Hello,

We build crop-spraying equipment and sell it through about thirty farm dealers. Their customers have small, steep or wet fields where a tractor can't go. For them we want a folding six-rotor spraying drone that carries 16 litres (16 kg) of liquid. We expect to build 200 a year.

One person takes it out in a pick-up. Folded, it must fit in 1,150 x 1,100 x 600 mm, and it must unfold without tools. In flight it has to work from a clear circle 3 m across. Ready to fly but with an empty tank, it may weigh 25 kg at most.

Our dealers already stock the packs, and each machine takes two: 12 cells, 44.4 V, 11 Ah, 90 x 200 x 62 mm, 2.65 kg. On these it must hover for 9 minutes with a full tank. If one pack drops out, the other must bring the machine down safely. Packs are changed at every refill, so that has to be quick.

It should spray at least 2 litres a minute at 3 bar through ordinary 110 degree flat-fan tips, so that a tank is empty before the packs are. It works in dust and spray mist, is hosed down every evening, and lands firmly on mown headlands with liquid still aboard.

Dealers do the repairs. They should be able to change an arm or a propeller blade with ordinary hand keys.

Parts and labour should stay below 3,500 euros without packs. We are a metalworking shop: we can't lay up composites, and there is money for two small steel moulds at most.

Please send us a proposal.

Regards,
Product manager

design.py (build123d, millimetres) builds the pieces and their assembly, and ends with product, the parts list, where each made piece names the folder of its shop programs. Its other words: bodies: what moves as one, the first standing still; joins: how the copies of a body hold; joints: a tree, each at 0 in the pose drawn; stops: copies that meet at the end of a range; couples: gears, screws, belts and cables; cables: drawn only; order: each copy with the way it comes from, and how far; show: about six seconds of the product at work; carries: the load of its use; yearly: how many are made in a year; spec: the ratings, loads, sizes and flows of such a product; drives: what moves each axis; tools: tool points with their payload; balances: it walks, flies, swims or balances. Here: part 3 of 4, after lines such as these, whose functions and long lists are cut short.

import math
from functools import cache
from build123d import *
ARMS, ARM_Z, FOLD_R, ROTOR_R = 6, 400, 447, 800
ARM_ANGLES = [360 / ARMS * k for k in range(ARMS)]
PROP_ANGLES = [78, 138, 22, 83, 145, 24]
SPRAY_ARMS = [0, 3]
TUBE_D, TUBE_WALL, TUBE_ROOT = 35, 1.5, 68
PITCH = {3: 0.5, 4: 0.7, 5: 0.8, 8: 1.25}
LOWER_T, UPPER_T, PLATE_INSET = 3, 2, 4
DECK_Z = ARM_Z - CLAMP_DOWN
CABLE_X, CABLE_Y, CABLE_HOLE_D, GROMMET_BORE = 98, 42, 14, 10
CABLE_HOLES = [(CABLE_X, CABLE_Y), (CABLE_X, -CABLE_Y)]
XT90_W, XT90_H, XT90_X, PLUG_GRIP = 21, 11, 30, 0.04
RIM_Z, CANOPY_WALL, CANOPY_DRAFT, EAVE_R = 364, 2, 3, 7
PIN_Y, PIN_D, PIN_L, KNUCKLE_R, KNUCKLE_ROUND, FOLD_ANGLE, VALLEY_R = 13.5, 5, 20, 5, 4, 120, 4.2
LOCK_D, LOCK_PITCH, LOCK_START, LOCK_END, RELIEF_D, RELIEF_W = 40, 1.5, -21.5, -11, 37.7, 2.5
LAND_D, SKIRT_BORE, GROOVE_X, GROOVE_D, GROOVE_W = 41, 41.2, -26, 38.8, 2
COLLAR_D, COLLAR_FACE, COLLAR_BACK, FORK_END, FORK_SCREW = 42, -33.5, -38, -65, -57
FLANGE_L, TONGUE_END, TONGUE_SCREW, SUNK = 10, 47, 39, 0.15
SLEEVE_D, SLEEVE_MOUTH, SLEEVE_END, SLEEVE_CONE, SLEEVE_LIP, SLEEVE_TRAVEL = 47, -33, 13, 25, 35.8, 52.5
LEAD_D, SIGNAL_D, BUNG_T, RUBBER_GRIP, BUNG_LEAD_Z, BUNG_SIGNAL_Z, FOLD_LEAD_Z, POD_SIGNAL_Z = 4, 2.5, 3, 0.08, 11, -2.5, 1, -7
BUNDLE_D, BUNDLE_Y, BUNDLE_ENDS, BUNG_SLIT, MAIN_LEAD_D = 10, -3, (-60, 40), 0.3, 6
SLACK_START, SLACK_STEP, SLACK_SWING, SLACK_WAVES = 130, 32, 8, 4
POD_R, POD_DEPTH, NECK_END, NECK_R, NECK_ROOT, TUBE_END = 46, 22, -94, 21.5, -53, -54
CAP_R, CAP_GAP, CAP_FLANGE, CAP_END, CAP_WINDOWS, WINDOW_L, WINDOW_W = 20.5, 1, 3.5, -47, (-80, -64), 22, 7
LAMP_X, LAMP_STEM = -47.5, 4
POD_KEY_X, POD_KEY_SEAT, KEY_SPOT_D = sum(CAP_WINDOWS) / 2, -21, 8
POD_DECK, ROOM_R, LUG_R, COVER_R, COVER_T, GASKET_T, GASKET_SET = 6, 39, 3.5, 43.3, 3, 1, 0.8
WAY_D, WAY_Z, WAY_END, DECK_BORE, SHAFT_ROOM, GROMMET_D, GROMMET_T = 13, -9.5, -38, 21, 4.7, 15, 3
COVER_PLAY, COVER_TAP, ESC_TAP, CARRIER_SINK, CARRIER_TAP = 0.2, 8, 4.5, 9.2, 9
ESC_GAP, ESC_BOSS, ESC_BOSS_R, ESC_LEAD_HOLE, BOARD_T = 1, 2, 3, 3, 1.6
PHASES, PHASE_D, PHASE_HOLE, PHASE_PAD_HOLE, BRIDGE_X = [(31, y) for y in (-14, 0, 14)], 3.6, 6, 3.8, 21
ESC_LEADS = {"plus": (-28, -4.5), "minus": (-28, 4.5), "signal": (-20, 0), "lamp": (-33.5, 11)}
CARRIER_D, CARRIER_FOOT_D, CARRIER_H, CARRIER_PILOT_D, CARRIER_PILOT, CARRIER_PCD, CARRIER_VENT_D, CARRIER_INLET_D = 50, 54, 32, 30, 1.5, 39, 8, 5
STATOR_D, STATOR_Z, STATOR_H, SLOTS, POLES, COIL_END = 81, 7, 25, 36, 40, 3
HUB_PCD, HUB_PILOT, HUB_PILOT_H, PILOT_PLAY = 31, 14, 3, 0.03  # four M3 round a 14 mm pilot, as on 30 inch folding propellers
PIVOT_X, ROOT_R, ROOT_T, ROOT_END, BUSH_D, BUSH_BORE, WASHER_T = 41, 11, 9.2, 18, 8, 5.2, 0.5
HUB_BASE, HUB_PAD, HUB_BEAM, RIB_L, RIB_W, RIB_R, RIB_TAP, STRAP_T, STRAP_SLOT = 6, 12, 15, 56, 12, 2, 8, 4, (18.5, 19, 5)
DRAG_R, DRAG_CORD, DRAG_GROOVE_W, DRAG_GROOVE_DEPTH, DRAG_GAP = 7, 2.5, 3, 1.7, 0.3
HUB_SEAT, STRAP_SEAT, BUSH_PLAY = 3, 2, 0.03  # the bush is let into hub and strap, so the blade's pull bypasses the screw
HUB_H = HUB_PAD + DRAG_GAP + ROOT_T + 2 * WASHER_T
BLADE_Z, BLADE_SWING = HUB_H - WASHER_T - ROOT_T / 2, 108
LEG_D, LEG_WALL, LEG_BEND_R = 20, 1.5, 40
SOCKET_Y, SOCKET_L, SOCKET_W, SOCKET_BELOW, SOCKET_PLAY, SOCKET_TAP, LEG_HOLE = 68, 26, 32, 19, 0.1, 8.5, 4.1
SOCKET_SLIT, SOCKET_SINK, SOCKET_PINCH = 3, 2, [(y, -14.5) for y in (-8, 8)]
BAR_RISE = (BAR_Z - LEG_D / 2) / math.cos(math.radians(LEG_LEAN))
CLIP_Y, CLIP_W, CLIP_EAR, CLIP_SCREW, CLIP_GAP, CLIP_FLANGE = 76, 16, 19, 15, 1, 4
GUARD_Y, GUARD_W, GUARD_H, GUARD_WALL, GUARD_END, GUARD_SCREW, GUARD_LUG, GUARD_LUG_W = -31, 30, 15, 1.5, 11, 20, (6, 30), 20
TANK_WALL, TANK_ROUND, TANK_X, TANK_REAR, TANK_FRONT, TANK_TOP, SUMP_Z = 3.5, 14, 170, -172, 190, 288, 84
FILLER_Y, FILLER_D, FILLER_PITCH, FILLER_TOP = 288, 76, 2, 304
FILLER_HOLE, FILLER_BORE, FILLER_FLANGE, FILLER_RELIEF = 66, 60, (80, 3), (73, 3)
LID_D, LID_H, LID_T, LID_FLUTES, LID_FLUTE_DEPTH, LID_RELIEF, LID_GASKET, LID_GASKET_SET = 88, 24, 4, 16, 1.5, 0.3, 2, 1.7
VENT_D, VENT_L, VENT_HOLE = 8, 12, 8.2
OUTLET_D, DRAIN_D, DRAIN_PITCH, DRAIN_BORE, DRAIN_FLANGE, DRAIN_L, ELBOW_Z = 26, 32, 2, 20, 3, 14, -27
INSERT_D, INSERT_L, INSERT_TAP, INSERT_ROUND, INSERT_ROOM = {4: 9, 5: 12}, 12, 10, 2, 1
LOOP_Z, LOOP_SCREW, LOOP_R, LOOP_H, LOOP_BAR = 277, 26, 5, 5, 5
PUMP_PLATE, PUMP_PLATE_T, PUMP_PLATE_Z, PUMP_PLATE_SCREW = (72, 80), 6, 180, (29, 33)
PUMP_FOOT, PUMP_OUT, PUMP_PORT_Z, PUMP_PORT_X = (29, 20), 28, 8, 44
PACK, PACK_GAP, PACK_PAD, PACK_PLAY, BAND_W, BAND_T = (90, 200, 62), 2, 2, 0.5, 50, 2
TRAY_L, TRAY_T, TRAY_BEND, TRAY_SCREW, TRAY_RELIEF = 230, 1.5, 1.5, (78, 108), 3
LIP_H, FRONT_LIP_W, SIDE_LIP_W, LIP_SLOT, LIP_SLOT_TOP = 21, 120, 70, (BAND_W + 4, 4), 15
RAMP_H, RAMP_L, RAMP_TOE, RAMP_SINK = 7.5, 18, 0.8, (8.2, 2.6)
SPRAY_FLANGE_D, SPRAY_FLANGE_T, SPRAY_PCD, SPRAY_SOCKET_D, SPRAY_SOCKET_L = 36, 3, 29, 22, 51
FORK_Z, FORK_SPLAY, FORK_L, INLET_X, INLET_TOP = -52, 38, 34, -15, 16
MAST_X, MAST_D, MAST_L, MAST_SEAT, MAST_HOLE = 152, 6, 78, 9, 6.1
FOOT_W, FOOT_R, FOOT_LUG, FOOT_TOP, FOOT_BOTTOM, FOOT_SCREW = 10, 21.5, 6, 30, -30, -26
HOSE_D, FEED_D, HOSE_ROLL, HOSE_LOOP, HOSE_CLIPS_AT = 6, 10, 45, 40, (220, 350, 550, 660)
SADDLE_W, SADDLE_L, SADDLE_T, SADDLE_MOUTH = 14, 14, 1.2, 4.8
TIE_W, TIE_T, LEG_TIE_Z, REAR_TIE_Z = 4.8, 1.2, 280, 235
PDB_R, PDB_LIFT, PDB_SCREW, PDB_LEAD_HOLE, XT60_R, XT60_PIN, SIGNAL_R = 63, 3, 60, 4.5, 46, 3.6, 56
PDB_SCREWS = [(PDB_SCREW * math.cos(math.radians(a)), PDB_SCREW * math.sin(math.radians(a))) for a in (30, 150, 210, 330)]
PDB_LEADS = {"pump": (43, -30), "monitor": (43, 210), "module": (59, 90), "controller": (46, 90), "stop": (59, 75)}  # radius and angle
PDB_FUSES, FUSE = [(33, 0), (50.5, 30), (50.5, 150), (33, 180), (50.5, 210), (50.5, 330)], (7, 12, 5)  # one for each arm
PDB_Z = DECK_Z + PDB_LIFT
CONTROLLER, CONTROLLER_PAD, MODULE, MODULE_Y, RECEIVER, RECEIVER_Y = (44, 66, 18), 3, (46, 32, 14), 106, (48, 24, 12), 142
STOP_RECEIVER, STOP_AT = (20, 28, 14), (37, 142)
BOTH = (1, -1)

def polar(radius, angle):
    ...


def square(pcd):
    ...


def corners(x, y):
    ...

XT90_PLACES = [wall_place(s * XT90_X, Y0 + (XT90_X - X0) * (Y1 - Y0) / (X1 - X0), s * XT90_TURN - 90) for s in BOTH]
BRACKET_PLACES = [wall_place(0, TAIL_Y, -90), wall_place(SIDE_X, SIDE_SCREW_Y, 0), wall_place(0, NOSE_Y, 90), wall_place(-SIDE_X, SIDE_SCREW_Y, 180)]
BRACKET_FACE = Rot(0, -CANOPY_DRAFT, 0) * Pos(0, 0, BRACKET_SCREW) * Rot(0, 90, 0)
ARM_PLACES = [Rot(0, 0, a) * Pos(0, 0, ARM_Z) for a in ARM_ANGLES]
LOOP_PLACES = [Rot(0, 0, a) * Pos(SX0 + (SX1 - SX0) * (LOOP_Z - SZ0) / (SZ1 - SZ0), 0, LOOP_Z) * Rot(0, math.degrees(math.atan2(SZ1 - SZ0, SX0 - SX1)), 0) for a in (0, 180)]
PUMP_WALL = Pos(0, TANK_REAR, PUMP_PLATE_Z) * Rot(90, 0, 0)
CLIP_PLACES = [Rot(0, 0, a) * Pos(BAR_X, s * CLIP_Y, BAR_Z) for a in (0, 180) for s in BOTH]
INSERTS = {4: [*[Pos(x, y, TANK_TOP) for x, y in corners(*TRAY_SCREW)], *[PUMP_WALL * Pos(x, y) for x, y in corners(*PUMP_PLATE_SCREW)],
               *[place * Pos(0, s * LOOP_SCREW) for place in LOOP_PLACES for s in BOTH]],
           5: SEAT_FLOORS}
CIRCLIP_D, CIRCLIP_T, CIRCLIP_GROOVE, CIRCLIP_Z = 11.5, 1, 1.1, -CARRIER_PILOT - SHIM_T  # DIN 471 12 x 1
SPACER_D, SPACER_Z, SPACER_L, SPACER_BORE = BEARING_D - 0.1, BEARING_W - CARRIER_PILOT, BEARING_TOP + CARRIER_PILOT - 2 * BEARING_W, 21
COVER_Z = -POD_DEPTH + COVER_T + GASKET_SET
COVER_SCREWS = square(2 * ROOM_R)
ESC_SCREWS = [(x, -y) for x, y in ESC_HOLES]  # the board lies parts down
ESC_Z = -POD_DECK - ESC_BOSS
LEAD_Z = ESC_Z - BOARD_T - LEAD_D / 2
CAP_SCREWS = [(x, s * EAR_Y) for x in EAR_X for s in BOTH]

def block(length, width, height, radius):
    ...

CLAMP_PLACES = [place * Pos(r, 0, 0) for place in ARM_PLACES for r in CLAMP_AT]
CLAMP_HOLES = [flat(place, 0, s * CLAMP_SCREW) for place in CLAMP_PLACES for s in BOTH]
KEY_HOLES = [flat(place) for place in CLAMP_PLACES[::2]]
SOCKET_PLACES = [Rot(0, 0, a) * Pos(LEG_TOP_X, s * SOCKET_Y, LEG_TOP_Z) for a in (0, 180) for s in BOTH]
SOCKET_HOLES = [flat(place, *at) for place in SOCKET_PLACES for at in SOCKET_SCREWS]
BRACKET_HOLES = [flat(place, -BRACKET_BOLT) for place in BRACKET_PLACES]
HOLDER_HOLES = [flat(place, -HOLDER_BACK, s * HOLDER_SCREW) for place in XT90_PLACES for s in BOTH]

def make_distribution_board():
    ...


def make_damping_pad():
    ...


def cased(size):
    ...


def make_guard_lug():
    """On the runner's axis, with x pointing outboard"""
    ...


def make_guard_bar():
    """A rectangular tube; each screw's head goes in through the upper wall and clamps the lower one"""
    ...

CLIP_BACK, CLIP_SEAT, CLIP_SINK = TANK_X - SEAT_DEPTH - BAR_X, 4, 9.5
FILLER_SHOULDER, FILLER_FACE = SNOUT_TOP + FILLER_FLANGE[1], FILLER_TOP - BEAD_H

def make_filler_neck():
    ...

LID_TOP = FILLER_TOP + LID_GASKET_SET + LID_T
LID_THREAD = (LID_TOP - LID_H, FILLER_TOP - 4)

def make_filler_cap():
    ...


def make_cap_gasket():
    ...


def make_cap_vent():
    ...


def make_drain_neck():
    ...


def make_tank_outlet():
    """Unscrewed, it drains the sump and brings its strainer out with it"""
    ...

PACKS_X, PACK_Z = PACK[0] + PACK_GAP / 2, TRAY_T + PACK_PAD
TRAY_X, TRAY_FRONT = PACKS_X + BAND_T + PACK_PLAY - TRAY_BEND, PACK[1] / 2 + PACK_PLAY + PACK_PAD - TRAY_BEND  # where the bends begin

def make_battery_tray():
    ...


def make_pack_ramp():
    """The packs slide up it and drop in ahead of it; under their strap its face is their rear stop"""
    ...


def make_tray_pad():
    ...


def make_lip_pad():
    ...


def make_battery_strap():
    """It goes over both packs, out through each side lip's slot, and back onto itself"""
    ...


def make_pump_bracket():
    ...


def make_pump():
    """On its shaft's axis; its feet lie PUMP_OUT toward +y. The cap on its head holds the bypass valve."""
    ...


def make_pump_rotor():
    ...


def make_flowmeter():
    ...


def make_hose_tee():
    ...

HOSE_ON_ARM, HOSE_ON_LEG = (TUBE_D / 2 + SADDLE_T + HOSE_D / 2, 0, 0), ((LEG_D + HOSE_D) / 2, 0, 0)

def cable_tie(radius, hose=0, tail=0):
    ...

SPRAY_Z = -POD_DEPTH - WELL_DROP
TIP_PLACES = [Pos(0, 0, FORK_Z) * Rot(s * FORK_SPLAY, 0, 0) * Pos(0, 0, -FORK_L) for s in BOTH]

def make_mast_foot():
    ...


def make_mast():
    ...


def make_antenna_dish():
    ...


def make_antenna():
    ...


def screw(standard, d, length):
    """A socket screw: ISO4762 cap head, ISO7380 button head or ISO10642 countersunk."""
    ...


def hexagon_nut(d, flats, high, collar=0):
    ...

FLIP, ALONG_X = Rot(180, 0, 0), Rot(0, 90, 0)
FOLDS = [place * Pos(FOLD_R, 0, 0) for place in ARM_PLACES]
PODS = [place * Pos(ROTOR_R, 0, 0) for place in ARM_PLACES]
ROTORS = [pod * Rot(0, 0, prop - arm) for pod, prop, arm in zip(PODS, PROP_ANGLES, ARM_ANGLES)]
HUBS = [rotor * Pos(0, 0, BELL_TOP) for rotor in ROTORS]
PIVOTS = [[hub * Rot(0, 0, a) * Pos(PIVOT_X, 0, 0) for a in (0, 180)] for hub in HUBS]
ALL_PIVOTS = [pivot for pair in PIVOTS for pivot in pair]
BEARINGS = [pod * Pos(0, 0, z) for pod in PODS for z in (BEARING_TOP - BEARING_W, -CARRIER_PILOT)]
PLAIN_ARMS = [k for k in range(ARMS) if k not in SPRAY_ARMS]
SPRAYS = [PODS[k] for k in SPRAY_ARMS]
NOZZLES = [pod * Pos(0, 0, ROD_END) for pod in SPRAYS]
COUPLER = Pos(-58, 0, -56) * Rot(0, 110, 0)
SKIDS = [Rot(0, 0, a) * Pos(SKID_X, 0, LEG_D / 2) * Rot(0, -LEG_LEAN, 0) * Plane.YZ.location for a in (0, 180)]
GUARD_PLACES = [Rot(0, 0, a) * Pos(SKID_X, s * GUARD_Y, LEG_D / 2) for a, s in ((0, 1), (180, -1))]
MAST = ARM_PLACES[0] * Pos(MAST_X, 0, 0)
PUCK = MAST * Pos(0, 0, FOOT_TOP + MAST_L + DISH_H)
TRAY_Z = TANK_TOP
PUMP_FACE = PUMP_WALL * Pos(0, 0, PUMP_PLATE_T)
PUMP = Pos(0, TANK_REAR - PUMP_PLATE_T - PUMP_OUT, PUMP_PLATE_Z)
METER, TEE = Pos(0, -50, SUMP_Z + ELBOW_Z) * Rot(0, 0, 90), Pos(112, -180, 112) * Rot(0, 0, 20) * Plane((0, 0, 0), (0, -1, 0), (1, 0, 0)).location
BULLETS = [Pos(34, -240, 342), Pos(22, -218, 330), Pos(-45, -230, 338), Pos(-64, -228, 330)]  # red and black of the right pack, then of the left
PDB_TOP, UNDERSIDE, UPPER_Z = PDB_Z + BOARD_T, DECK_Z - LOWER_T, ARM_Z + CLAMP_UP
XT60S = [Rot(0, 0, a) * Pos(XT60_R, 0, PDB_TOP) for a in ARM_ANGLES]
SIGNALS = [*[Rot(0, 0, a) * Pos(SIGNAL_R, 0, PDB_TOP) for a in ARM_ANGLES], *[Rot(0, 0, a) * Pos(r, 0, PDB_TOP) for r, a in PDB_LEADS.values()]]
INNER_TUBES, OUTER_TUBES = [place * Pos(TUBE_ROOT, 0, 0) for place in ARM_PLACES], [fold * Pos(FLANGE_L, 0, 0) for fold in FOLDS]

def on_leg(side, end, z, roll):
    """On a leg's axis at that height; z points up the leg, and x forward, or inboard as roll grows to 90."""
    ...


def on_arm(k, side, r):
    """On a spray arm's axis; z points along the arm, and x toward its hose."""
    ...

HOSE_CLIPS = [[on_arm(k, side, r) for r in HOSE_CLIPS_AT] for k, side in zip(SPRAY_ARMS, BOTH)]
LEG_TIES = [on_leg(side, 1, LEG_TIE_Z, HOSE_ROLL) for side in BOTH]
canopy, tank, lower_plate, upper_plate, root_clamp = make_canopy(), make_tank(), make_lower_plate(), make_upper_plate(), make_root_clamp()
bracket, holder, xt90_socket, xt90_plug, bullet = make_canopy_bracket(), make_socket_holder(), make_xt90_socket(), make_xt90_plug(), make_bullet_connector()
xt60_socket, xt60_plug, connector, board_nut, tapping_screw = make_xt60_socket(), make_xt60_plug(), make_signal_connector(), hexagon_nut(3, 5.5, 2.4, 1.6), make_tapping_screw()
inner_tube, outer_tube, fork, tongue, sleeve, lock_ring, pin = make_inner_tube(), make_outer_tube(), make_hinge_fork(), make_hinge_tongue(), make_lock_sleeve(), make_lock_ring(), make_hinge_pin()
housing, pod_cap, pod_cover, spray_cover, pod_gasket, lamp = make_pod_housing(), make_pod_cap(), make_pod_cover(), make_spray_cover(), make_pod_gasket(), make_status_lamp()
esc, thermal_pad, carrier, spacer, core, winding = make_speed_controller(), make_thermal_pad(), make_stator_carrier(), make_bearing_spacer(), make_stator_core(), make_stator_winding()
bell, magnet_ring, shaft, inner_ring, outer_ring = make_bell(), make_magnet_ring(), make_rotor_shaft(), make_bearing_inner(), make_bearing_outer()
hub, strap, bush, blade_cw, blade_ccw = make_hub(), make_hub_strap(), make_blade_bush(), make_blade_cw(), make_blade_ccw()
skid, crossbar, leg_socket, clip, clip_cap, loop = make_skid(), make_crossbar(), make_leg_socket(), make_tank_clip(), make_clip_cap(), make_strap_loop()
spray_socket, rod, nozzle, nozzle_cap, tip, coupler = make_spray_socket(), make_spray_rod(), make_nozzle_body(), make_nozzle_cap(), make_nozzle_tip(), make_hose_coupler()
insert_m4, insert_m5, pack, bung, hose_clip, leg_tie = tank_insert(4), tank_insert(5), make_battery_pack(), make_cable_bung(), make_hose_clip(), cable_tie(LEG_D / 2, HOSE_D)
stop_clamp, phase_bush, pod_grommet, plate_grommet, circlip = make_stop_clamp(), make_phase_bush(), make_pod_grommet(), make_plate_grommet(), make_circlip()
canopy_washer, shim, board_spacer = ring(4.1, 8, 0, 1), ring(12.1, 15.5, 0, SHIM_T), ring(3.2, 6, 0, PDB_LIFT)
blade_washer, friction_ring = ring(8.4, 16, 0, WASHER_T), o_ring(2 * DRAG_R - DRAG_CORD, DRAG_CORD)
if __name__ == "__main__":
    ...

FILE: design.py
    motor_fuse, guard_lug = block(*FUSE, 0.5), make_guard_lug()
    assembly = Compound(children=[
        Pos(0, 0, 0) * tank,  # Tank-1
        *[place * insert_m4 for place in INSERTS[4]],  # Tank insert
        *[place * insert_m5 for place in INSERTS[5]],  # Clip insert
        *[place * clip for place in CLIP_PLACES],  # Tank clip
        *[place * Pos(CLIP_BACK + CLIP_SEAT, 0, 0) * ALONG_X * screw("ISO4762", 5, 12) for place in CLIP_PLACES],  # Clip bolt
        *[place * clip_cap for place in CLIP_PLACES],  # Clip cap
        *[place * Pos(CLIP_GAP / 2 + CLIP_FLANGE, 0, s * CLIP_SCREW) * ALONG_X * screw("ISO4762", 3, 12) for place in CLIP_PLACES for s in BOTH],  # Clip screw
        *[place * loop for place in LOOP_PLACES],  # Strap loop
        *[place * Pos(0, s * LOOP_SCREW, LOOP_H) * screw("ISO7380", 4, 14) for place in LOOP_PLACES for s in BOTH],  # Loop screw
        Pos(0, 0, TRAY_Z) * make_battery_tray(),  # Battery tray-1
        *[Pos(x, y, TRAY_Z + TRAY_T) * screw("ISO7380", 4, 10) for x, y in corners(*TRAY_SCREW)[:2]],  # Tray screw
        Pos(0, 0, TRAY_Z) * make_pack_ramp(),  # Pack ramp-1
        *[Pos(x, y, TRAY_Z + RAMP_H - RAMP_SINK[1]) * screw("ISO7380", 4, 14) for x, y in corners(*TRAY_SCREW)[2:]],  # Ramp screw
        Pos(0, 0, TRAY_Z + TRAY_T) * make_tray_pad(),  # Tray pad-1
        Pos(0, TRAY_FRONT + TRAY_BEND, TRAY_Z + (LIP_H + PACK_Z) / 2) * Rot(90, 0, 0) * make_lip_pad(),  # Lip pad-1
        *[Pos(s * (PACK[0] + PACK_GAP) / 2, 0, TRAY_Z + PACK_Z) * pack for s in BOTH],  # Battery pack
        Pos(0, 0, TRAY_Z) * make_battery_strap(),  # Battery strap-1
        Pos(0, FILLER_Y, 0) * make_filler_neck(),  # Filler neck-1
        Pos(0, FILLER_Y, 0) * make_filler_cap(),  # Filler cap-1
        Pos(0, FILLER_Y, LID_TOP - LID_T - LID_GASKET) * make_cap_gasket(),  # Cap gasket-1
        Pos(0, FILLER_Y, LID_TOP) * make_cap_vent(),  # Cap vent-1
        Pos(0, FILLER_Y, LID_TOP - LID_T) * FLIP * hexagon_nut(VENT_D, 13, 6.8),  # Vent nut-1
        Pos(0, 0, SUMP_Z) * make_drain_neck(),  # Drain neck-1
        Pos(0, 0, SUMP_Z) * make_tank_outlet(),  # Tank outlet-1
        PUMP_WALL * make_pump_bracket(),  # Pump bracket-1
        *[PUMP_FACE * Pos(x, y) * screw("ISO7380", 4, 14) for x, y in corners(*PUMP_PLATE_SCREW)],  # Pump bracket screw
        PUMP * make_pump(),  # Pump-1
        PUMP * make_pump_rotor(),  # Pump rotor-1
        *[PUMP_FACE * Pos(x, y, 3) * screw("ISO4762", 4, 8) for x, y in corners(*PUMP_FOOT)],  # Pump screw
        METER * make_flowmeter(),  # Flowmeter-1
        TEE * make_hose_tee(),  # Hose tee-1
        *[place * skid for place in SKIDS],  # Skid
        *[place * Pos(0, BAR_RISE) * crossbar for place in SKIDS],  # Crossbar
        *[place * leg_socket for place in SOCKET_PLACES],  # Leg socket
        *[place * Pos(SOCKET_W / 2 - SOCKET_SINK, 0, 0) * ALONG_X * screw("ISO7380", 4, 30) for place in SOCKET_PLACES],  # Leg screw
        *[place * Pos(SOCKET_W / 2, y, z) * ALONG_X * screw("ISO4762", 4, 25) for place in SOCKET_PLACES for y, z in SOCKET_PINCH],  # Leg pinch screw
        *[place * guard_lug for place in GUARD_PLACES],  # Guard lug
        Pos(0, GUARD_Y, LEG_D) * make_guard_bar(),  # Guard bar-1
        *[place * Pos(-GUARD_SCREW, 0, LEG_D / 2 + GUARD_WALL) * screw("ISO4762", 5, 10) for place in GUARD_PLACES],  # Guard screw
        Pos(0, 0, UNDERSIDE) * lower_plate,  # Lower plate-1
        *[Pos(x, y, UNDERSIDE) * plate_grommet for x, y in CABLE_HOLES],  # Plate grommet
        *[Pos(x, y, DECK_Z) * screw("ISO7380", 4, 10) for x, y in SOCKET_HOLES],  # Socket screw
        *[place * stop_clamp for place in CLAMP_PLACES[::2]],  # Stop clamp
        *[place * root_clamp for place in CLAMP_PLACES[1::2]],  # Root clamp
        *[Pos(x, y, UNDERSIDE) * FLIP * screw("ISO7380", 4, 12) for x, y in CLAMP_HOLES],  # Lower plate screw
        Pos(0, 0, UPPER_Z) * upper_plate,  # Upper plate-1
        *[Pos(x, y, UPPER_Z + UPPER_T) * screw("ISO7380", 4, 35) for x, y in CLAMP_HOLES[::2]],  # Pinch screw
        *[Pos(x, y, UPPER_Z + UPPER_T) * screw("ISO7380", 4, 10) for x, y in CLAMP_HOLES[1::2]],  # Upper plate screw
        *[Pos(x, y, UPPER_Z + UPPER_T) * screw("ISO7380", 4, 10) for x, y in KEY_HOLES],  # Arm key screw
        *[place * bracket for place in BRACKET_PLACES],  # Canopy bracket
        *[Pos(x, y, UNDERSIDE) * FLIP * screw("ISO7380", 3, 8) for x, y in BRACKET_HOLES],  # Bracket screw
        Pos(0, 0, 0) * canopy,  # Canopy-1
        *[place * BRACKET_FACE * Pos(0, 0, CANOPY_WALL) * canopy_washer for place in BRACKET_PLACES],  # Canopy washer
        *[place * BRACKET_FACE * Pos(0, 0, CANOPY_WALL + 0.8) * screw("ISO4762", 4, 8) for place in BRACKET_PLACES],  # Canopy screw
        *[place * xt90_socket for place in XT90_PLACES],  # Power socket
        *[place * holder for place in XT90_PLACES],  # Socket holder
        *[Pos(x, y, UNDERSIDE) * FLIP * tapping_screw for x, y in HOLDER_HOLES],  # Holder screw
        *[place * xt90_plug for place in XT90_PLACES],  # Power plug
        *[place * bullet for place in BULLETS[::2]],  # Red connector
        *[place * bullet for place in BULLETS[1::2]],  # Black connector
        Pos(0, 0, PDB_Z) * make_distribution_board(),  # Distribution board-1
        *[Pos(x, y, DECK_Z) * board_spacer for x, y in PDB_SCREWS],  # Board spacer
        *[Pos(x, y, UNDERSIDE) * FLIP * screw("ISO7380", 3, 12) for x, y in PDB_SCREWS],  # Board screw
        *[Pos(x, y, PDB_TOP) * board_nut for x, y in PDB_SCREWS],  # Board nut
        *[place * xt60_socket for place in XT60S],  # Motor socket

        *[place * xt60_plug for place in XT60S],  # Motor plug
        *[place * connector for place in SIGNALS],  # Signal connector
        *[Rot(0, 0, a) * Pos(r, 0, PDB_TOP) * motor_fuse for r, a in PDB_FUSES],  # Motor fuse
        Pos(0, 0, PDB_TOP) * make_damping_pad(),  # Damping pad-1
        Pos(0, 0, PDB_TOP + CONTROLLER_PAD) * cased(CONTROLLER),  # Flight controller-1
        Pos(0, MODULE_Y, DECK_Z) * cased(MODULE),  # Power module-1
        Pos(0, RECEIVER_Y, DECK_Z) * cased(RECEIVER),  # Receiver-1
        Pos(*STOP_AT, DECK_Z) * cased(STOP_RECEIVER),  # Stop receiver-1
        MAST * make_mast_foot(),  # Mast foot-1
        MAST * Pos(0, FOOT_LUG, FOOT_SCREW) * Rot(-90, 0, 0) * screw("ISO4762", 3, 12),  # Mast screw-1
        MAST * Pos(0, 0, FOOT_TOP - MAST_SEAT) * make_mast(),  # Mast-1
        MAST * Pos(0, 0, FOOT_TOP + MAST_L) * make_antenna_dish(),  # Antenna dish-1
        PUCK * make_antenna(),  # Antenna-1
        *[place * inner_tube for place in INNER_TUBES],  # Inner tube
        *[place * ALONG_X * bung for place in INNER_TUBES],  # Cable bung
        *[place * fork for place in FOLDS],  # Hinge fork
        *[place * Pos(FORK_SCREW, 0, TUBE_D / 2 - SUNK) * screw("ISO10642", 3, 5) for place in FOLDS],  # Fork screw
        *[place * Pos(GROOVE_X, 0, 0) * ALONG_X * lock_ring for place in FOLDS],  # Lock ring
        *[place * Pos(0, PIN_Y, -PIN_L / 2) * pin for place in FOLDS],  # Hinge pin
        *[place * tongue for place in FOLDS],  # Hinge tongue
        *[place * Pos(TONGUE_SCREW, 0, TUBE_D / 2 - SUNK) * screw("ISO10642", 3, 5) for place in FOLDS],  # Tongue screw
        *[place * outer_tube for place in OUTER_TUBES],  # Outer tube
        *[place * sleeve for place in FOLDS],  # Lock sleeve
        *[pod * housing for pod in PODS],  # Pod housing
        *[pod * Pos(POD_KEY_X, 0, POD_KEY_SEAT) * FLIP * screw("ISO7380", 4, 6) for pod in PODS],  # Pod key screw
        *[pod * Pos(x, y, 0) * phase_bush for pod in PODS for x, y in PHASES],  # Phase bush
        *[pod * Pos(TUBE_END, 0, WAY_Z) * ALONG_X * pod_grommet for pod in PODS],  # Pod grommet
        *[pod * pod_cap for pod in PODS],  # Pod cap
        *[pod * Pos(x, y, CAP_GAP + CAP_FLANGE) * screw("ISO4762", 3, 12) for pod in PODS for x, y in CAP_SCREWS],  # Pod cap screw
        *[pod * Pos(LAMP_X, 0, -POD_DEPTH) * lamp for pod in PODS],  # Status lamp
        *[pod * Pos(BRIDGE_X, 0, ESC_Z) * thermal_pad for pod in PODS],  # Thermal pad
        *[pod * Pos(0, 0, ESC_Z) * FLIP * esc for pod in PODS],  # Speed controller
        *[pod * Pos(x, y, ESC_Z - BOARD_T) * FLIP * screw("ISO7380", 3, 5) for pod in PODS for x, y in ESC_SCREWS],  # Controller screw
        *[pod * Pos(0, 0, COVER_Z - GASKET_T) * pod_gasket for pod in PODS],  # Pod gasket
        *[PODS[k] * Pos(0, 0, -POD_DEPTH) * pod_cover for k in PLAIN_ARMS],  # Pod cover
        *[pod * Pos(0, 0, -POD_DEPTH) * spray_cover for pod in SPRAYS],  # Spray cover
        *[pod * Pos(x, y, -POD_DEPTH) * FLIP * screw("ISO7380", 3, 10) for pod in PODS for x, y in COVER_SCREWS],  # Cover screw
        *[pod * carrier for pod in PODS],  # Stator carrier
        *[pod * Pos(x, y, (CARRIER_SINK - 2.24 * 4) / 2 - POD_DECK) * FLIP * screw("ISO10642", 4, 12) for pod in PODS for x, y in square(CARRIER_PCD)],  # Carrier screw
        *[place * outer_ring for place in BEARINGS],  # Bearing outer ring
        *[place * inner_ring for place in BEARINGS],  # Bearing inner ring
        *[pod * Pos(0, 0, SPACER_Z) * spacer for pod in PODS],  # Bearing spacer
        *[pod * Pos(0, 0, STATOR_Z) * core for pod in PODS],  # Stator core
        *[pod * Pos(0, 0, STATOR_Z) * winding for pod in PODS],  # Stator winding
        *[rotor * bell for rotor in ROTORS],  # Bell
        *[rotor * magnet_ring for rotor in ROTORS],  # Magnet ring
        *[rotor * shaft for rotor in ROTORS],  # Rotor shaft
        *[rotor * Pos(0, 0, CIRCLIP_Z) * shim for rotor in ROTORS],  # Shaft shim
        *[rotor * Pos(0, 0, CIRCLIP_Z) * circlip for rotor in ROTORS],  # Circlip
        *[place * hub for place in HUBS],  # Hub
        *[place * Pos(x, y, HUB_BASE) * screw("ISO4762", 3, 14) for place in HUBS for x, y in square(HUB_PCD)],  # Hub screw
        *[place * Pos(0, 0, HUB_H) * strap for place in HUBS],  # Hub strap
        *[place * Pos(0, 0, HUB_H + STRAP_T) * screw("ISO7380", 4, 10) for place in HUBS],  # Strap screw
        *[pivot * Pos(0, 0, HUB_PAD - HUB_SEAT) * bush for pivot in ALL_PIVOTS],  # Blade bush
        *[pivot * Pos(0, 0, HUB_PAD + (DRAG_GAP - DRAG_GROOVE_DEPTH) / 2) * friction_ring for pivot in ALL_PIVOTS],  # Friction ring
        *[pivot * Pos(0, 0, HUB_PAD + DRAG_GAP) * blade_washer for pivot in ALL_PIVOTS],  # Lower washer
        *[pivot * Pos(0, 0, HUB_H - WASHER_T) * blade_washer for pivot in ALL_PIVOTS],  # Upper washer
        *[pivot * Pos(0, 0, HUB_H + STRAP_T) * screw("ISO4762", 5, 25) for pivot in ALL_PIVOTS],  # Pivot screw
        *[pivot * Pos(0, 0, BLADE_Z) * blade_cw for pair in PIVOTS[::2] for pivot in pair],  # Blade CW
        *[pivot * Pos(0, 0, BLADE_Z) * blade_ccw for pair in PIVOTS[1::2] for pivot in pair],  # Blade CCW
        *[pod * Pos(0, 0, SPRAY_Z) * spray_socket for pod in SPRAYS],  # Spray socket
        *[pod * Pos(x, y, SPRAY_Z - SPRAY_FLANGE_T) * FLIP * screw("ISO4762", 3, 8) for pod in SPRAYS for x, y in square(SPRAY_PCD)],  # Spray screw
        *[place * rod for place in NOZZLES],  # Spray rod
        *[place * nozzle for place in NOZZLES],  # Nozzle body
        *[place * at * tip for place in NOZZLES for at in TIP_PLACES],  # Nozzle tip
        *[place * at * nozzle_cap for place in NOZZLES for at in TIP_PLACES],  # Nozzle cap
        *[pod * COUPLER * coupler for pod in SPRAYS],  # Hose coupler
        *[place * hose_clip for places in HOSE_CLIPS for place in places],  # Hose clip
        *[place * leg_tie for place in LEG_TIES],  # Leg tie
        on_leg(1, -1, REAR_TIE_Z, 125) * cable_tie(LEG_D / 2, tail=11),  # Rear tie-1
    ])


# ---------------------------------------------------------------- the product

HERE, UP, DOWN, OUT, IN, AHEAD, ASTERN = Location(), (0, 0, 1), (0, 0, -1), (1, 0, 0), (-1, 0, 0), (0, 1, 0), (0, -1, 0)
BLACK, ANODISED, NYLON_BLACK, CARBON, YELLOW, STEEL = "black paint", "black anodised", "black plastic", "#23272d paint", "#e8b030 plastic", "stainless steel"
ALLOY, STRONG_ALLOY, TANK_WHITE = "aluminium 6061-T6", "aluminium 7075-T6", "#eceef2 plastic"


def at(place, *p):
    return [round(v, 3) for v in (place * Pos(*p)).position]


def way(place, direction):
    return [round(v, 6) for v in (Location((0, 0, 0), place.orientation) * Pos(Vector(direction).normalized())).position]


def of(name, k=0, each=1):
    """The copies of a piece that belong to the k-th arm, skid or the like."""
    return [f"{name}-{k * each + i + 1}" for i in range(each)]


def one(name, k=0):
    return f"{name}-{k + 1}"


def blade_of(k, i):
    return one("Blade CCW" if k % 2 else "Blade CW", k // 2 * 2 + i)


def either(plain, spray, k):
    """The k-th arm's copy of a piece that the spray arms have in a form of their own."""
    return one(spray, SPRAY_ARMS.index(k)) if k in SPRAY_ARMS else one(plain, PLAIN_ARMS.index(k))


def made(name, material, finish, **more):
    return {name: {"folder": name.lower().replace(" ", "_"), "material": material, "finish": finish, **more}}


def bought(name, what, finish=None, material=None, grams=None, **more):
    return {name: {"bought": what, **{key: value for key, value in (("finish", finish), ("material", material), ("grams", grams)) if value}, **more}}


def thread(male, d, pitch, start, end):
    return {"threads": [{"male": male, "d": d, "pitch": pitch, "from": list(start), "to": list(end)}]}


def put(copies, direction=None, travel=30, place=HERE, **more):
    return {"put": copies if isinstance(copies, list) else [copies], **({"from": way(place, direction), "travel": travel} if direction else {}), **more}


def moves(copies, place, *path):
    return put(copies, path=[[round(v * Vector(p).length, 3) for v in way(place, p)] for p in path])


def group(name, steps, *arrival, **more):
    return [{"group": name, "steps": steps}, put(f"@{name}", *arrival, **more)]


def cable(d, finish, *stations):
    """Each station is a body, a place, a point in it and the cable's direction there."""
    return {"d": d, "finish": finish, "through": [[body, at(place, *p), way(place, direction)] for body, place, p, direction in stations]}


def on_frame(*stations):
    return [("frame", HERE, p, direction) for p, direction in stations]


BLADE_WASHER = f"nylon shim washer 8.4 x 16 x {WASHER_T}"
PIECES = {
    **made("Canopy", "ABS", "#dfe4ea paint"), **made("Lower plate", ALLOY, ANODISED), **made("Upper plate", ALLOY, ANODISED),
    **made("Inner tube", ALLOY, CARBON), **made("Outer tube", ALLOY, CARBON), **made("Stop clamp", ALLOY, ANODISED), **made("Pack ramp", "PA12", "white plastic"),
    **made("Root clamp", ALLOY, ANODISED), **made("Canopy bracket", ALLOY, "aluminium"), **made("Socket holder", "PA12", NYLON_BLACK),
    **made("Hinge fork", STRONG_ALLOY, ANODISED, **thread(True, LOCK_D, LOCK_PITCH, (LOCK_END, 0, 0), (LOCK_START, 0, 0))), **made("Hinge tongue", STRONG_ALLOY, ANODISED),
    **made("Lock sleeve", ALLOY, ANODISED, **thread(False, LOCK_D, LOCK_PITCH, (LOCK_START, 0, 0), (LOCK_END, 0, 0))),
    **made("Pod housing", ALLOY, ANODISED), **made("Pod cap", ALLOY, ANODISED), **made("Pod cover", ALLOY, ANODISED), **made("Spray cover", ALLOY, ANODISED),
    **made("Pod gasket", "rubber NBR", "black rubber"), **made("Pod grommet", "rubber NBR", "black rubber"), **made("Cable bung", "rubber NBR", "black rubber"),
    **made("Stator carrier", ALLOY, "aluminium"), **made("Bearing spacer", ALLOY, "aluminium"),
    **made("Bell", ALLOY, ANODISED), **made("Rotor shaft", "stainless steel 303", STEEL), **made("Hub", ALLOY, ANODISED), **made("Hub strap", ALLOY, ANODISED),
    **made("Blade bush", "stainless steel 303", STEEL),
    **made("Blade CW", "PA6-GF30", "#303a46 plastic"), **made("Blade CCW", "PA6-GF30", "#303a46 plastic"),  # glass-filled nylon
    **made("Speed controller", "FR4", "green"), **made("Distribution board", "FR4", "black"),
    **made("Guard lug", ALLOY, BLACK), **made("Guard bar", ALLOY, BLACK),
    **made("Skid", ALLOY, BLACK), **made("Crossbar", ALLOY, BLACK), **made("Leg socket", ALLOY, ANODISED), **made("Tank clip", ALLOY, ANODISED), **made("Clip cap", ALLOY, ANODISED),
    **made("Tank", "HDPE", TANK_WHITE), **made("Filler neck", "HDPE", TANK_WHITE, **thread(True, FILLER_D, FILLER_PITCH, (0, 0, FILLER_FACE), (0, 0, FILLER_SHOULDER + FILLER_RELIEF[1]))),
    **made("Filler cap", "HDPE", "#1668d8 plastic", **thread(False, FILLER_D, FILLER_PITCH, (0, 0, LID_THREAD[0]), (0, 0, LID_THREAD[1]))),
    **made("Cap gasket", "rubber EPDM", "black rubber"), **made("Strap loop", "PA12", NYLON_BLACK),
    **made("Battery tray", "aluminium 5052-H32", "aluminium"), **made("Pump bracket", ALLOY, ANODISED), **made("Damping pad", "foam", "dark grey foam"), **made("Tray pad", "foam", "white foam"),
    **made("Lip pad", "foam", "white foam"),
    **made("Spray socket", ALLOY, ANODISED), **made("Spray rod", ALLOY, ANODISED), **made("Mast foot", ALLOY, ANODISED),
    **made("Mast", STRONG_ALLOY, ANODISED), **made("Antenna dish", ALLOY, ANODISED),
    **bought("Stator core", "frameless outrunner stator 81 x 25, 36 slots, 100 rpm/V, 48 V 3000 W, potted", "dark grey steel", "steel", 269),
    **bought("Stator winding", "frameless outrunner stator 81 x 25, 36 slots, 100 rpm/V, 48 V 3000 W, potted", "copper", "copper", 147),
    **bought("Magnet ring", "frameless outrunner rotor 89 x 35 with 40 magnets", "#121214 paint", "steel", 189),
    **bought("Bearing outer ring", "BEARING 6901"), **bought("Bearing inner ring", "BEARING 6901"),
    **bought("Circlip", "circlip DIN 471 12 x 1", "blackened steel", "spring steel", 0.5, flexible=True), **bought("Shaft shim", "shim ring 12 x 15.5 x 0.5", STEEL, "stainless steel 304", 0.3),
    **bought("Friction ring", f"ORING {2 * DRAG_R - DRAG_CORD}x{DRAG_CORD}", material="rubber NBR"),
    **bought("Lower washer", BLADE_WASHER, NYLON_BLACK, "PA6", 0.1), **bought("Upper washer", BLADE_WASHER, NYLON_BLACK, "PA6", 0.1),
    **bought("Hinge pin", f"heavy coiled spring pin ISO 8748 {PIN_D} x {PIN_L}", STEEL, "stainless steel 420", 2.3), **bought("Lock ring", "ORING 38.5x1.5", material="rubber NBR"),
    **bought("Status lamp", "sealed LED navigation lamp 5 V 0.3 W", "#d8d4d0 plastic", "PC", 3), **bought("Thermal pad", "silicone thermal pad 2.5 mm", "grey rubber", "silicone", 1),
    **bought("Tank insert", "blind heat-set insert M4, knurled", "brass", "brass C360", 5, **thread(False, 4, PITCH[4], (0, 0, 0), (0, 0, -INSERT_TAP))),
    **bought("Clip insert", "blind heat-set insert M5, knurled", "brass", "brass C360", 9, **thread(False, 5, PITCH[5], (0, 0, 0), (0, 0, -INSERT_TAP))),
    **bought("Battery pack", "lithium polymer battery 12S 44.4 V 11 Ah 25 C with charge protection board, thermistor and balance socket", "#dcdfe4 plastic", "PVC", 2650),
    **bought("Battery strap", "hook-and-loop strap 50 mm", "#c8ccd2 fabric", "fabric", 28, flexible=True),
    **bought("Canopy washer", "sealing washer 4 x 8 x 1", "black rubber", "rubber EPDM", 0.1),
    **bought("Cap vent", "breather valve M8", "white plastic", "PP", 2, **thread(True, VENT_D, PITCH[VENT_D], (0, 0, 0), (0, 0, -VENT_L))),
    **bought("Drain neck", "spin-weld tank neck M32 x 2", TANK_WHITE, "HDPE", 12, **thread(True, DRAIN_D, DRAIN_PITCH, (0, 0, -DRAIN_L), (0, 0, -DRAIN_FLANGE))),
    **bought("Tank outlet", "screw-on tank outlet M32 x 2 with seal, strainer and swivelling 10 mm push-in elbow", NYLON_BLACK, "PP", 25, **thread(False, DRAIN_D, DRAIN_PITCH, (0, 0, -DRAIN_FLANGE - 1), (0, 0, -DRAIN_L))),
    **bought("Pump", "brushless motor 48 V 60 W with driver and diaphragm pump head, 5 L/min, with 4 bar bypass valve and 10 mm push-in ports", "#1b1d21 plastic", "PA6-GF30", 300),
    **bought("Pump rotor", "brushless motor 48 V 60 W with driver and diaphragm pump head, 5 L/min, with 4 bar bypass valve and 10 mm push-in ports", "steel", "steel", 80),
    **bought("Flowmeter", "in-line pulse flowmeter 5 V, 0.2 to 6 L/min, with 10 mm stem and push-in port", NYLON_BLACK, "acetal (POM)", 35),
    **bought("Hose tee", "push-in tee 10 to 6 mm", "#1c2a78 plastic", "acetal (POM)", 12), **bought("Hose coupler", "push-in coupler 6 mm", "#141c48 plastic", "acetal (POM)", 5),
    **bought("Phase bush", "silicone cable bush 3.6 x 6 x 7.5 with flange", "black rubber", "silicone", 0.2), **bought("Plate grommet", "push-in grommet 10 x 14 for a 3 mm panel", "black rubber", "rubber EPDM", 0.8),
    **{key: piece for name, finish in (("Leg tie", "white plastic"), ("Rear tie", NYLON_BLACK)) for key, piece in bought(name, "cable tie 4.8 mm", finish, "PA6", 1, flexible=True).items()},
    **bought("Hose clip", "bond-on saddle clip for 6 mm hose", NYLON_BLACK, "PA6", 0.5),
    **bought("Nozzle body", "twin nozzle holder with anti-drip valve and 6 mm push-in inlet", "#1b1d21 plastic", "PA6", 48),
    **bought("Nozzle cap", "quarter-turn nozzle cap", "#12b583 plastic", "acetal (POM)", 6), **bought("Nozzle tip", "flat fan tip 110-015 with strainer", "#12b583 plastic", "acetal (POM)", 2),
    **bought("Power socket", "XT90 panel socket 90 A, flanged", YELLOW, "PA6", 9), **bought("Power plug", "XT90 plug 90 A, anti-spark", YELLOW, "PA6", 9),
    **bought("Red connector", "AS150 in-line bullet connector pair 150 A, red", "#a01822 plastic", "PA6", 14), **bought("Black connector", "AS150 in-line bullet connector pair 150 A, black", NYLON_BLACK, "PA6", 14),
    **bought("Motor socket", "XT60 board socket 60 A", YELLOW, "PA6", 4), **bought("Motor plug", "XT60 plug 60 A", YELLOW, "PA6", 4),
    **bought("Signal connector", "keyed board connector with its plug, 3 A", "white plastic", "PA6", 1), **bought("Board spacer", "nylon spacer 3.2 x 6 x 3", NYLON_BLACK, "PA6", 0.1),
    **bought("Flight controller", "flight controller 5 V 2 W with gyroscopes, accelerometers and barometer", "#202226 paint", "aluminium", 90),
    **bought("Power module", "power module 12S to 5 V 3 A with fuse", "#202226 paint", "aluminium", 40), **bought("Receiver", "radio receiver 2.4 GHz, 12 channels, 5 V", NYLON_BLACK, "ABS", 18),
    **bought("Stop receiver", "radio receiver 5 V with latching relay, and its guarded hand switch", NYLON_BLACK, "ABS", 15), **bought("Motor fuse", "surface-mount fuse 80 A 75 V DC", "white plastic", "PA6", 1),
    **bought("Antenna", "satellite antenna with compass 5 V", "white plastic", "ABS", 40), **bought("Board nut", "ISO10511 M3"), **bought("Vent nut", "ISO4032 M8", STEEL), **bought("Holder screw", "TAPPING 2.9x13"),
    # Every screw in metal goes in with medium threadlocker
    **{name: {"bought": size, "finish": STEEL} for name, size in {
        "Clip bolt": "ISO4762 M5x12", "Tray screw": "ISO7380 M4x10", "Pump screw": "ISO4762 M4x8", "Socket screw": "ISO7380 M4x10", "Lower plate screw": "ISO7380 M4x12",
        "Pinch screw": "ISO7380 M4x35", "Upper plate screw": "ISO7380 M4x10", "Bracket screw": "ISO7380 M3x8", "Board screw": "ISO7380 M3x12", "Fork screw": "ISO10642 M3x5",
        "Tongue screw": "ISO10642 M3x5", "Pod cap screw": "ISO4762 M3x12", "Controller screw": "ISO7380 M3x5", "Cover screw": "ISO7380 M3x10", "Carrier screw": "ISO10642 M4x12",
        "Hub screw": "ISO4762 M3x14", "Spray screw": "ISO4762 M3x8", "Ramp screw": "ISO7380 M4x14", "Arm key screw": "ISO7380 M4x10", "Pod key screw": "ISO7380 M4x6", "Guard screw": "ISO4762 M5x10"}.items()},
    **{name: {"bought": size, "finish": "blackened stainless steel"} for name, size in {
        "Clip screw": "ISO4762 M3x12", "Loop screw": "ISO7380 M4x14", "Pump bracket screw": "ISO7380 M4x14", "Leg screw": "ISO7380 M4x30", "Canopy screw": "ISO4762 M4x8",
        "Mast screw": "ISO4762 M3x12", "Strap screw": "ISO7380 M4x10", "Pivot screw": "ISO4762 M5x25", "Leg pinch screw": "ISO4762 M4x25"}.items()},
}

BODIES = {"frame": ["Tank-1"], "filler cap": ["Filler cap-1", "Cap gasket-1", "Cap vent-1", "Vent nut-1"], "pump rotor": ["Pump rotor-1"]}
JOINS = [
    *[[name, "Tank-1", "press"] for name in of("Tank insert", 0, len(INSERTS[4])) + of("Clip insert", 0, len(INSERTS[5]))],  # pressed in hot
    ["Filler neck-1", "Tank-1", "weld"], ["Drain neck-1", "Tank-1", "weld"],  # spin-welded
    ["Flowmeter-1", "Tank outlet-1", "press"],  # its stem is held by the elbow's collet and sealed by its O-ring
    *[["Battery strap-1", held, "tie"] for held in (*of("Battery pack", 0, 2), "Battery tray-1")],  # drawn tight and closed by hook and loop
    *[[one(part, i), one("Skid", i), "weld"] for part in ("Crossbar", "Guard lug") for i in range(2)],  # TIG
    *[[one("Leg socket", i), one("Skid", i // 2), "clamp"] for i in range(4)], *[[one("Leg tie", i), one("Skid", i), "tie"] for i in range(2)], ["Rear tie-1", "Skid-1", "tie"],
    *[[one(half, i), one("Crossbar", i // 2), "clamp"] for i in range(4) for half in ("Tank clip", "Clip cap")],
    *[[one(f"{kind} plug", i), one(f"{kind} socket", i), "press"] for kind, count in (("Power", 2), ("Motor", ARMS)) for i in range(count)],  # held by their sprung pins, and pulled by hand
    *[[name, "Distribution board-1", "solder"] for name in of("Motor socket", 0, ARMS) + of("Motor fuse", 0, ARMS) + of("Signal connector", 0, len(SIGNALS))],
    ["Tray pad-1", "Battery tray-1", "glue"], ["Lip pad-1", "Battery tray-1", "glue"], ["Damping pad-1", "Distribution board-1", "glue"], ["Flight controller-1", "Damping pad-1", "glue"],  # double-sided tape
    ["Power module-1", "Lower plate-1", "glue"], ["Receiver-1", "Lower plate-1", "glue"], ["Stop receiver-1", "Lower plate-1", "glue"], ["Antenna-1", "Antenna dish-1", "glue"],  # double-sided tape
    ["Mast foot-1", "Inner tube-1", "clamp"], ["Mast-1", "Mast foot-1", "glue"], ["Antenna dish-1", "Mast-1", "glue"],
]
LOCK_TURN = 360 * SLEEVE_TRAVEL / LOCK_PITCH
JOINTS = [{"name": "pump", "type": "hinge", "on": "frame", "moves": "pump rotor", "at": at(PUMP, 0, 0, 0), "axis": UP},
          {"name": "filler", "type": "screw", "on": "frame", "moves": "filler cap", "at": [0, FILLER_Y, FILLER_TOP], "axis": UP, "pitch": FILLER_PITCH, "range": [0, 3600], "comes_out": True}]
DRIVES = [{"joint": "pump", "by": ["Pump-1", "Pump rotor-1"], "rated": 0.15, "peak": 0.3, "speed": 21000}]
STOPS, COUPLES, STOWED, ARM_STEPS, PROPELLER_STEPS, SPRAY_STEPS = [], [], {}, [], [], []

# Supply rails
#   44.4 V (50.4 full): two 12-cell packs in parallel, charged alike. Each has its own bullet connectors, XT90, 8 AWG pair and pads on the distribution board.
#     The board's shunts and divider give the flight controller current and voltage by the monitor lead: it holds the draw to 180 A (90 A a plug), counts the charge, and lands at a fifth left.
#     The packs' boards guard their charging and never cut in flight.
#     Six speed controllers, 19 A hovering: an 80 A fuse on the board, XT60 and a 12 AWG pair through each arm; each feeds its stator by three phase leads and its lamp by one two-core lead.
#       Each measures its bridge's current, voltage and temperature, limits at 60 A, and shuts off on a stall or a short, which leaves the other five running.
#     Pump, 1.4 A: its own driver, on the three-core lead from the board's pump connector. Power module, 0.5 A: the board's module connector. Each has a 3 A fuse on the board.
#   5 V, 3 A, from the power module: flight controller, and through it receiver, antenna and flowmeter, each on its own lead, and the board's throttle gate with the stop receiver.
#   Throttle and pump pulses: flight controller to the board's controller connector, then one signal lead an arm. The pilot disarms by radio, and pulls both XT90s.
#     On the board the throttle pulses pass a gate, which the stop receiver's latching relay shuts until it is reset.
CABLES = []
for k, (root, fold, pod) in enumerate(zip(ARM_PLACES, FOLDS, PODS)):
    arm, rotor, lock, n = f"arm {k + 1}", f"rotor {k + 1}", f"lock {k + 1}", k + 1
    blades = [f"blade {n}{letter}" for letter in "ab"]
    inner, outer, lid = one("Inner tube", k), one("Outer tube", k), either("Pod cover", "Spray cover", k)
    BODIES[arm] = [outer, lid, *[c for name, each in (("Hinge tongue", 1), ("Tongue screw", 1), ("Pod housing", 1), ("Pod key screw", 1), ("Phase bush", 3), ("Pod grommet", 1), ("Pod cap", 1), ("Pod cap screw", 4), ("Status lamp", 1),
                                                      ("Thermal pad", 1), ("Speed controller", 1), ("Controller screw", 3), ("Pod gasket", 1), ("Cover screw", 4), ("Stator carrier", 1), ("Carrier screw", 4),
                                                      ("Bearing outer ring", 2), ("Bearing spacer", 1), ("Stator core", 1), ("Stator winding", 1)) for c in of(name, k, each)]]
    BODIES[f"sleeve {n}"] = of("Lock sleeve", k)
    BODIES[rotor] = [c for name, each in (("Bell", 1), ("Magnet ring", 1), ("Rotor shaft", 1), ("Bearing inner ring", 2), ("Shaft shim", 1), ("Circlip", 1), ("Hub", 1), ("Hub screw", 4), ("Hub strap", 1),
                                          ("Strap screw", 1), ("Blade bush", 2), ("Friction ring", 2), ("Lower washer", 2), ("Upper washer", 2), ("Pivot screw", 2)) for c in of(name, k, each)]
    BODIES.update({name: [blade_of(k, i)] for i, name in enumerate(blades)})
    JOINS += [
        *[[one(a, k), one(b, k), how] for a, b, how in (("Hinge pin", "Hinge fork", "press"), ("Status lamp", "Pod housing", "glue"), ("Thermal pad", "Pod housing", "glue"),
                                                        ("Stator core", "Stator carrier", "glue"), ("Magnet ring", "Bell", "glue"), ("Rotor shaft", "Bell", "press"))],
        [one("Hinge fork", k), inner, "glue"], [one("Hinge tongue", k), outer, "glue"], [one("Pod housing", k), outer, "clamp"], [one("Pod cap", k), outer, "clamp"],
        *[[one(clamp, k), inner, "clamp"] for clamp in ("Stop clamp", "Root clamp")], *[[bush, one("Pod housing", k), "press"] for bush in of("Phase bush", k, 3)],
        [one("Cable bung", k), inner, "press"], [one("Pod grommet", k), one("Pod housing", k), "press"],  # the carrier's foot and screws are bedded in sealant
        *[[bearing, one(seat, k), "press"] for name, seat in (("Bearing outer ring", "Stator carrier"), ("Bearing inner ring", "Rotor shaft"))
          for bearing in of(name, k, 2)]]  # push fits; the outer rings are set with retaining compound
    across = (90 - PROP_ANGLES[k] + ARM_ANGLES[k] + 180) % 360 - 180
    turn, side = (across, 1) if abs(across) <= 90 else (across - math.copysign(180, across), -1)
    stowed = {f"{lock}.turn": LOCK_TURN, rotor: turn, blades[0]: 90 * side, blades[1]: -90 * side}
    STOWED.update(stowed)
    # The sleeve locks the straight arm. Unlocked, the arm is held where it is put by the coiled pin, which is sprung into both fittings: about 2 N m, or 5 N at the pod
    JOINTS += [{"name": f"fold {n}", "type": "hinge", "on": "frame", "moves": arm, "at": at(fold, 0, PIN_Y, 0), "axis": UP, "range": [0, FOLD_ANGLE], "after": stowed, "holds_by": [one("Hinge pin", k), one("Hinge tongue", k)]},
               {"name": lock, "type": "turn-slide", "on": arm, "moves": f"sleeve {n}", "at": at(fold, 0, 0, 0), "axis": way(fold, OUT), "range": {"turn": [0, LOCK_TURN], "slide": [0, SLEEVE_TRAVEL]},
                "holds_by": [one("Lock ring", k), one("Lock sleeve", k)]},
               {"name": rotor, "type": "hinge", "on": arm, "moves": rotor, "at": at(pod, 0, 0, 0), "axis": UP},
               *[{"name": name, "type": "hinge", "on": rotor, "moves": name, "at": at(PIVOTS[k][i], 0, 0, BLADE_Z), "axis": UP, "range": [-BLADE_SWING, BLADE_SWING],
                  "holds_by": [one("Lower washer", 2 * k + i), blade_of(k, i)]} for i, name in enumerate(blades)]]
    STOPS += [*[{"joint": f"fold {n}", "at": end, "between": [one("Hinge tongue", k), one("Hinge fork", k)]} for end in (0, FOLD_ANGLE)],
              *[{"joint": name, "at": s * BLADE_SWING, "between": [blade_of(k, i), one("Hub", k)]} for i, name in enumerate(blades) for s in BOTH]]
    COUPLES.append({"follows": f"{lock}.slide", "drive": f"{lock}.turn", "ratio": LOCK_PITCH / 360, "between": [one("Lock sleeve", k), one("Hinge fork", k)]})
    DRIVES.append({"joint": rotor, "by": [one("Stator core", k), one("Magnet ring", k)], "rated": 3.1, "peak": 6.2, "speed": 23040})

    bearings = [[one("Bearing outer ring", 2 * k + i), one("Bearing inner ring", 2 * k + i)] for i in range(2)]
    motor = [put(of("Stator carrier", k)), put(bearings[0], DOWN, 35), put(of("Bearing spacer", k), DOWN), put(bearings[1], DOWN), put(of("Stator core", k) + of("Stator winding", k), UP),
             *group(f"bell {n}", [put(of("Bell", k)), put(of("Rotor shaft", k), UP, 50), put(of("Magnet ring", k), DOWN, 40)], UP, 45), put(of("Shaft shim", k), DOWN), put(of("Circlip", k), DOWN)]
    housing_steps = [put(of("Pod housing", k)), put(of("Phase bush", k, 3), UP), *group(f"motor {n}", motor, UP), put(of("Carrier screw", k, 4), DOWN), put(of("Pod grommet", k), IN, 50, root), put(of("Thermal pad", k), DOWN),
                     put(of("Speed controller", k), DOWN), put(of("Controller screw", k, 3), DOWN), put(of("Status lamp", k), DOWN), put(of("Pod gasket", k), DOWN), put(lid, DOWN), put(of("Cover screw", k, 4), DOWN)]
    ARM_STEPS += group(arm, [put(inner), put(of("Hinge fork", k), OUT, 40, root), put(of("Fork screw", k), UP), put(of("Lock ring", k), OUT, 40, root),
                             *([put("Mast foot-1", IN, 100), put("Mast screw-1", AHEAD)] if k == 0 else []),
                             *group(f"outer arm {n}", [put(outer), put(of("Hinge tongue", k), IN, 50, root), put(of("Tongue screw", k), UP)], OUT, 30, root), put(of("Hinge pin", k), UP),
                             put(of("Lock sleeve", k), OUT, 350, root), *group(f"pod {n}", housing_steps, OUT, 60, root), put(of("Pod key screw", k), DOWN), put(of("Pod cap", k), UP), put(of("Pod cap screw", k, 4), UP),
                             put(of("Cable bung", k), IN, 20, root)], OUT, 130, root)
    propeller = [put(of("Hub", k)), *[put(of(name, k, 2), UP) for name in ("Blade bush", "Friction ring", "Lower washer")], put([blade_of(k, 0), blade_of(k, 1)], UP), put(of("Upper washer", k, 2), UP),
                 put(of("Hub strap", k), UP), put(of("Strap screw", k), UP), put(of("Pivot screw", k, 2), UP)]
    PROPELLER_STEPS += [*group(f"propeller {n}", propeller, UP), put(of("Hub screw", k, 4), UP)]

    # A pod comes with its leads and their plugs, which are drawn through the arm by a cord. They lie in waves in the inner tube: that is the slack which the fold draws out
    plug_top, board_face = PDB_TOP + 24 - ARM_Z, ESC_Z - BOARD_T
    slack = [(SLACK_START + SLACK_STEP * i, FOLD_LEAD_Z + SLACK_SWING * (-1) ** i) for i in range(2 * SLACK_WAVES)]
    across_fold = [("frame", BUNDLE_ENDS[0]), ("frame", -20), (arm, 20), (arm, BUNDLE_ENDS[1])]
    for y, d, finish, start, bung_z, fold_z, pod_z, end in (
            *[(s * XT60_PIN, LEAD_D, finish, (XT60_R, plug_top), BUNG_LEAD_Z, FOLD_LEAD_Z, LEAD_Z, (ESC_LEADS[lead][0], -ESC_LEADS[lead][1], LEAD_Z)) for s, finish, lead in ((1, "red rubber", "plus"), (-1, "black rubber", "minus"))],
            (0, SIGNAL_D, "grey rubber", (SIGNAL_R, PDB_TOP + 10 - ARM_Z), BUNG_SIGNAL_Z, FOLD_LEAD_Z - 3, POD_SIGNAL_Z, (*ESC_LEADS["signal"], board_face - SIGNAL_D / 2))):
        foot, crest, seal = Vector(start[0], y, start[1]), Vector(start[0] + 3 * d, y, start[1] + 3 * d), Vector(TUBE_ROOT + BUNG_T / 2, y, bung_z)
        CABLES.append(cable(d, finish, ("frame", root, foot, UP), ("frame", root, crest, OUT), ("frame", root, seal, seal - crest),
                            *[("frame", root, (x, y, z), OUT) for x, z in ((CABLE_X + 2, BUNG_LEAD_Z - 2), *slack)],
                            *[(body, fold, (x, BUNDLE_Y + y * LEAD_D / 2 / XT60_PIN, fold_z), OUT) for body, x in across_fold],
                            *[(arm, pod, (x, y, z), OUT) for x, z in ((NECK_END - 30, FOLD_LEAD_Z), (TUBE_END - 4, pod_z), (TUBE_END + GROMMET_T + 2, pod_z), (WAY_END - 2, end[2]))], (arm, pod, end, OUT)))
    # A stiff braided sleeve takes them over the knuckle on a 16 mm radius, and pushes them back into the tube when the arm is straightened
    CABLES.append(cable(BUNDLE_D, "black fabric", *[(body, fold, (x, BUNDLE_Y, 0), OUT) for body, x in across_fold]))
    CABLES += [cable(PHASE_D, "copper", (arm, pod, (x, y, STATOR_Z - COIL_END), DOWN), (arm, pod, (x, y, ESC_Z), DOWN)) for x, y in PHASES]
    CABLES.append(cable(1, "white rubber", (arm, pod, (LAMP_X, 0, 5 - POD_DEPTH), UP), (arm, pod, (LAMP_X + 3.2, 0, 8.2 - POD_DEPTH), OUT), (arm, pod, (WAY_END - 1, 0, 7 - POD_DEPTH), OUT),
                        (arm, pod, (ESC_LEADS["lamp"][0], -ESC_LEADS["lamp"][1], board_face - 0.5), (0, -0.6, 1))))


def through_deck(x, y):
    return [((x, y, UNDERSIDE - 4), UP), ((x, y, DECK_Z + 1.5), UP)]


# The hoses stay outside the arms and the electronics' bay
HOSE_RUNS = []

for i, (k, side, places) in enumerate(zip(SPRAY_ARMS, BOTH, HOSE_CLIPS)):
    arm, pod, clips = f"arm {k + 1}", PODS[k], of("Hose clip", i, len(HOSE_CLIPS_AT))
    BODIES[arm] += [*clips[2:], *[c for name, each in (("Spray socket", 1), ("Spray screw", 4), ("Spray rod", 1), ("Nozzle body", 1), ("Nozzle tip", 2), ("Nozzle cap", 2), ("Hose coupler", 1)) for c in of(name, i, each)]]
    JOINS += [[one("Spray rod", i), one("Spray socket", i), "glue"], [one("Nozzle body", i), one("Spray rod", i), "glue"],
              *[[name, one("Inner tube" if r < FOLD_R else "Outer tube", k), "glue"] for name, r in zip(clips, HOSE_CLIPS_AT)],
              *[[cap, one("Nozzle body", i), "press"] for cap in of("Nozzle cap", i, 2)]]  # a bayonet that squeezes the tip's seal
    SPRAY_STEPS += [put(of("Spray socket", i), DOWN), put(of("Spray screw", i, 4), DOWN), put(of("Spray rod", i), DOWN, 40), put(of("Nozzle body", i), DOWN),
                    *[put(one(name, 2 * i + j), DOWN, 20, NOZZLES[i] * TIP_PLACES[j]) for j in range(2) for name in ("Nozzle tip", "Nozzle cap")], put(of("Hose coupler", i), DOWN),
                    put(clips, OUT, 15, places[0]), put(of("Leg tie", i), in_place="tied")]
    under = [((150, -140, 112), (0.1, 1, -0.05)), ((125, -60, 112), (-0.3, 1, 0))] if side > 0 else [((20, -178, 96), (-1, 0.3, -0.1)), ((-100, -60, 100), (-0.2, 1, 0))]
    climb = [((side * 118, 130, 112), (side * 0.2, 1, 0.15)), ((side * 160, 200, 180), (side * 0.2, 0.15, 1))]
    over = [((side * 108, 128, 316), (-side * 0.15, -1, 0.2)), ((side * 114, SOCKET_Y, 320), (side * 0.2, -1, 0.1)), ((side * 145, 22, 350), (side, -0.4, 0.9))]
    held = [("frame" if r < FOLD_R else arm, place, HOSE_ON_ARM, UP) for place, r in zip(places, HOSE_CLIPS_AT)]
    loop = ("frame", on_arm(k, side, FOLD_R - 20), (HOSE_ON_ARM[0] + HOSE_LOOP, 0, 0), UP)
    HOSE_RUNS.append([("frame", TEE, (0, 0, 21 * side), (0, 0, side)), *on_frame(*under, *climb), ("frame", LEG_TIES[i], HOSE_ON_LEG, UP), *on_frame(*over), *held[:2], loop, *held[2:],
                      (arm, places[-1], Vector(HOSE_ON_ARM) + (0, 0, SADDLE_L), UP), (arm, pod * COUPLER, (0, 0, -17), UP), (arm, pod * COUPLER, (0, 0, 17), UP),
                      (arm, pod, (INLET_X, 0, -105), DOWN), (arm, NOZZLES[i], (INLET_X, 0, INLET_TOP), DOWN)])
# Four hoses, from the tee to each coupler and on to its nozzle, are drawn as one from nozzle to nozzle
CABLES.append(cable(HOSE_D, "clear", *[(*station, -Vector(direction)) for *station, direction in reversed(HOSE_RUNS[1])], *HOSE_RUNS[0]))

PIN_Z, FC_TOP, MAIN_Z = XT90_H / 2, PDB_TOP + CONTROLLER_PAD + CONTROLLER[2], PDB_TOP + MAIN_LEAD_D / 2
PLUGS = {name: (*polar(*place), PDB_TOP + 10) for name, place in PDB_LEADS.items()}
for i, (socket, y, finish, pack_x) in enumerate(((0, 5, "red rubber", 60), (0, -5, "black rubber", 28), (1, 5, "red rubber", -30), (1, -5, "black rubber", -62))):
    x, back, z = BULLETS[i].position
    CABLES += [cable(MAIN_LEAD_D, finish, ("frame", XT90_PLACES[socket], (16, y, PIN_Z), OUT), ("frame", BULLETS[i], (0, 0, 0), DOWN)),
               cable(MAIN_LEAD_D, finish, ("frame", BULLETS[i], (0, 0, -34), DOWN), *on_frame(((x, back + 20, z - 54), AHEAD), ((pack_x, -PACK[1] / 2, 325), AHEAD)))]
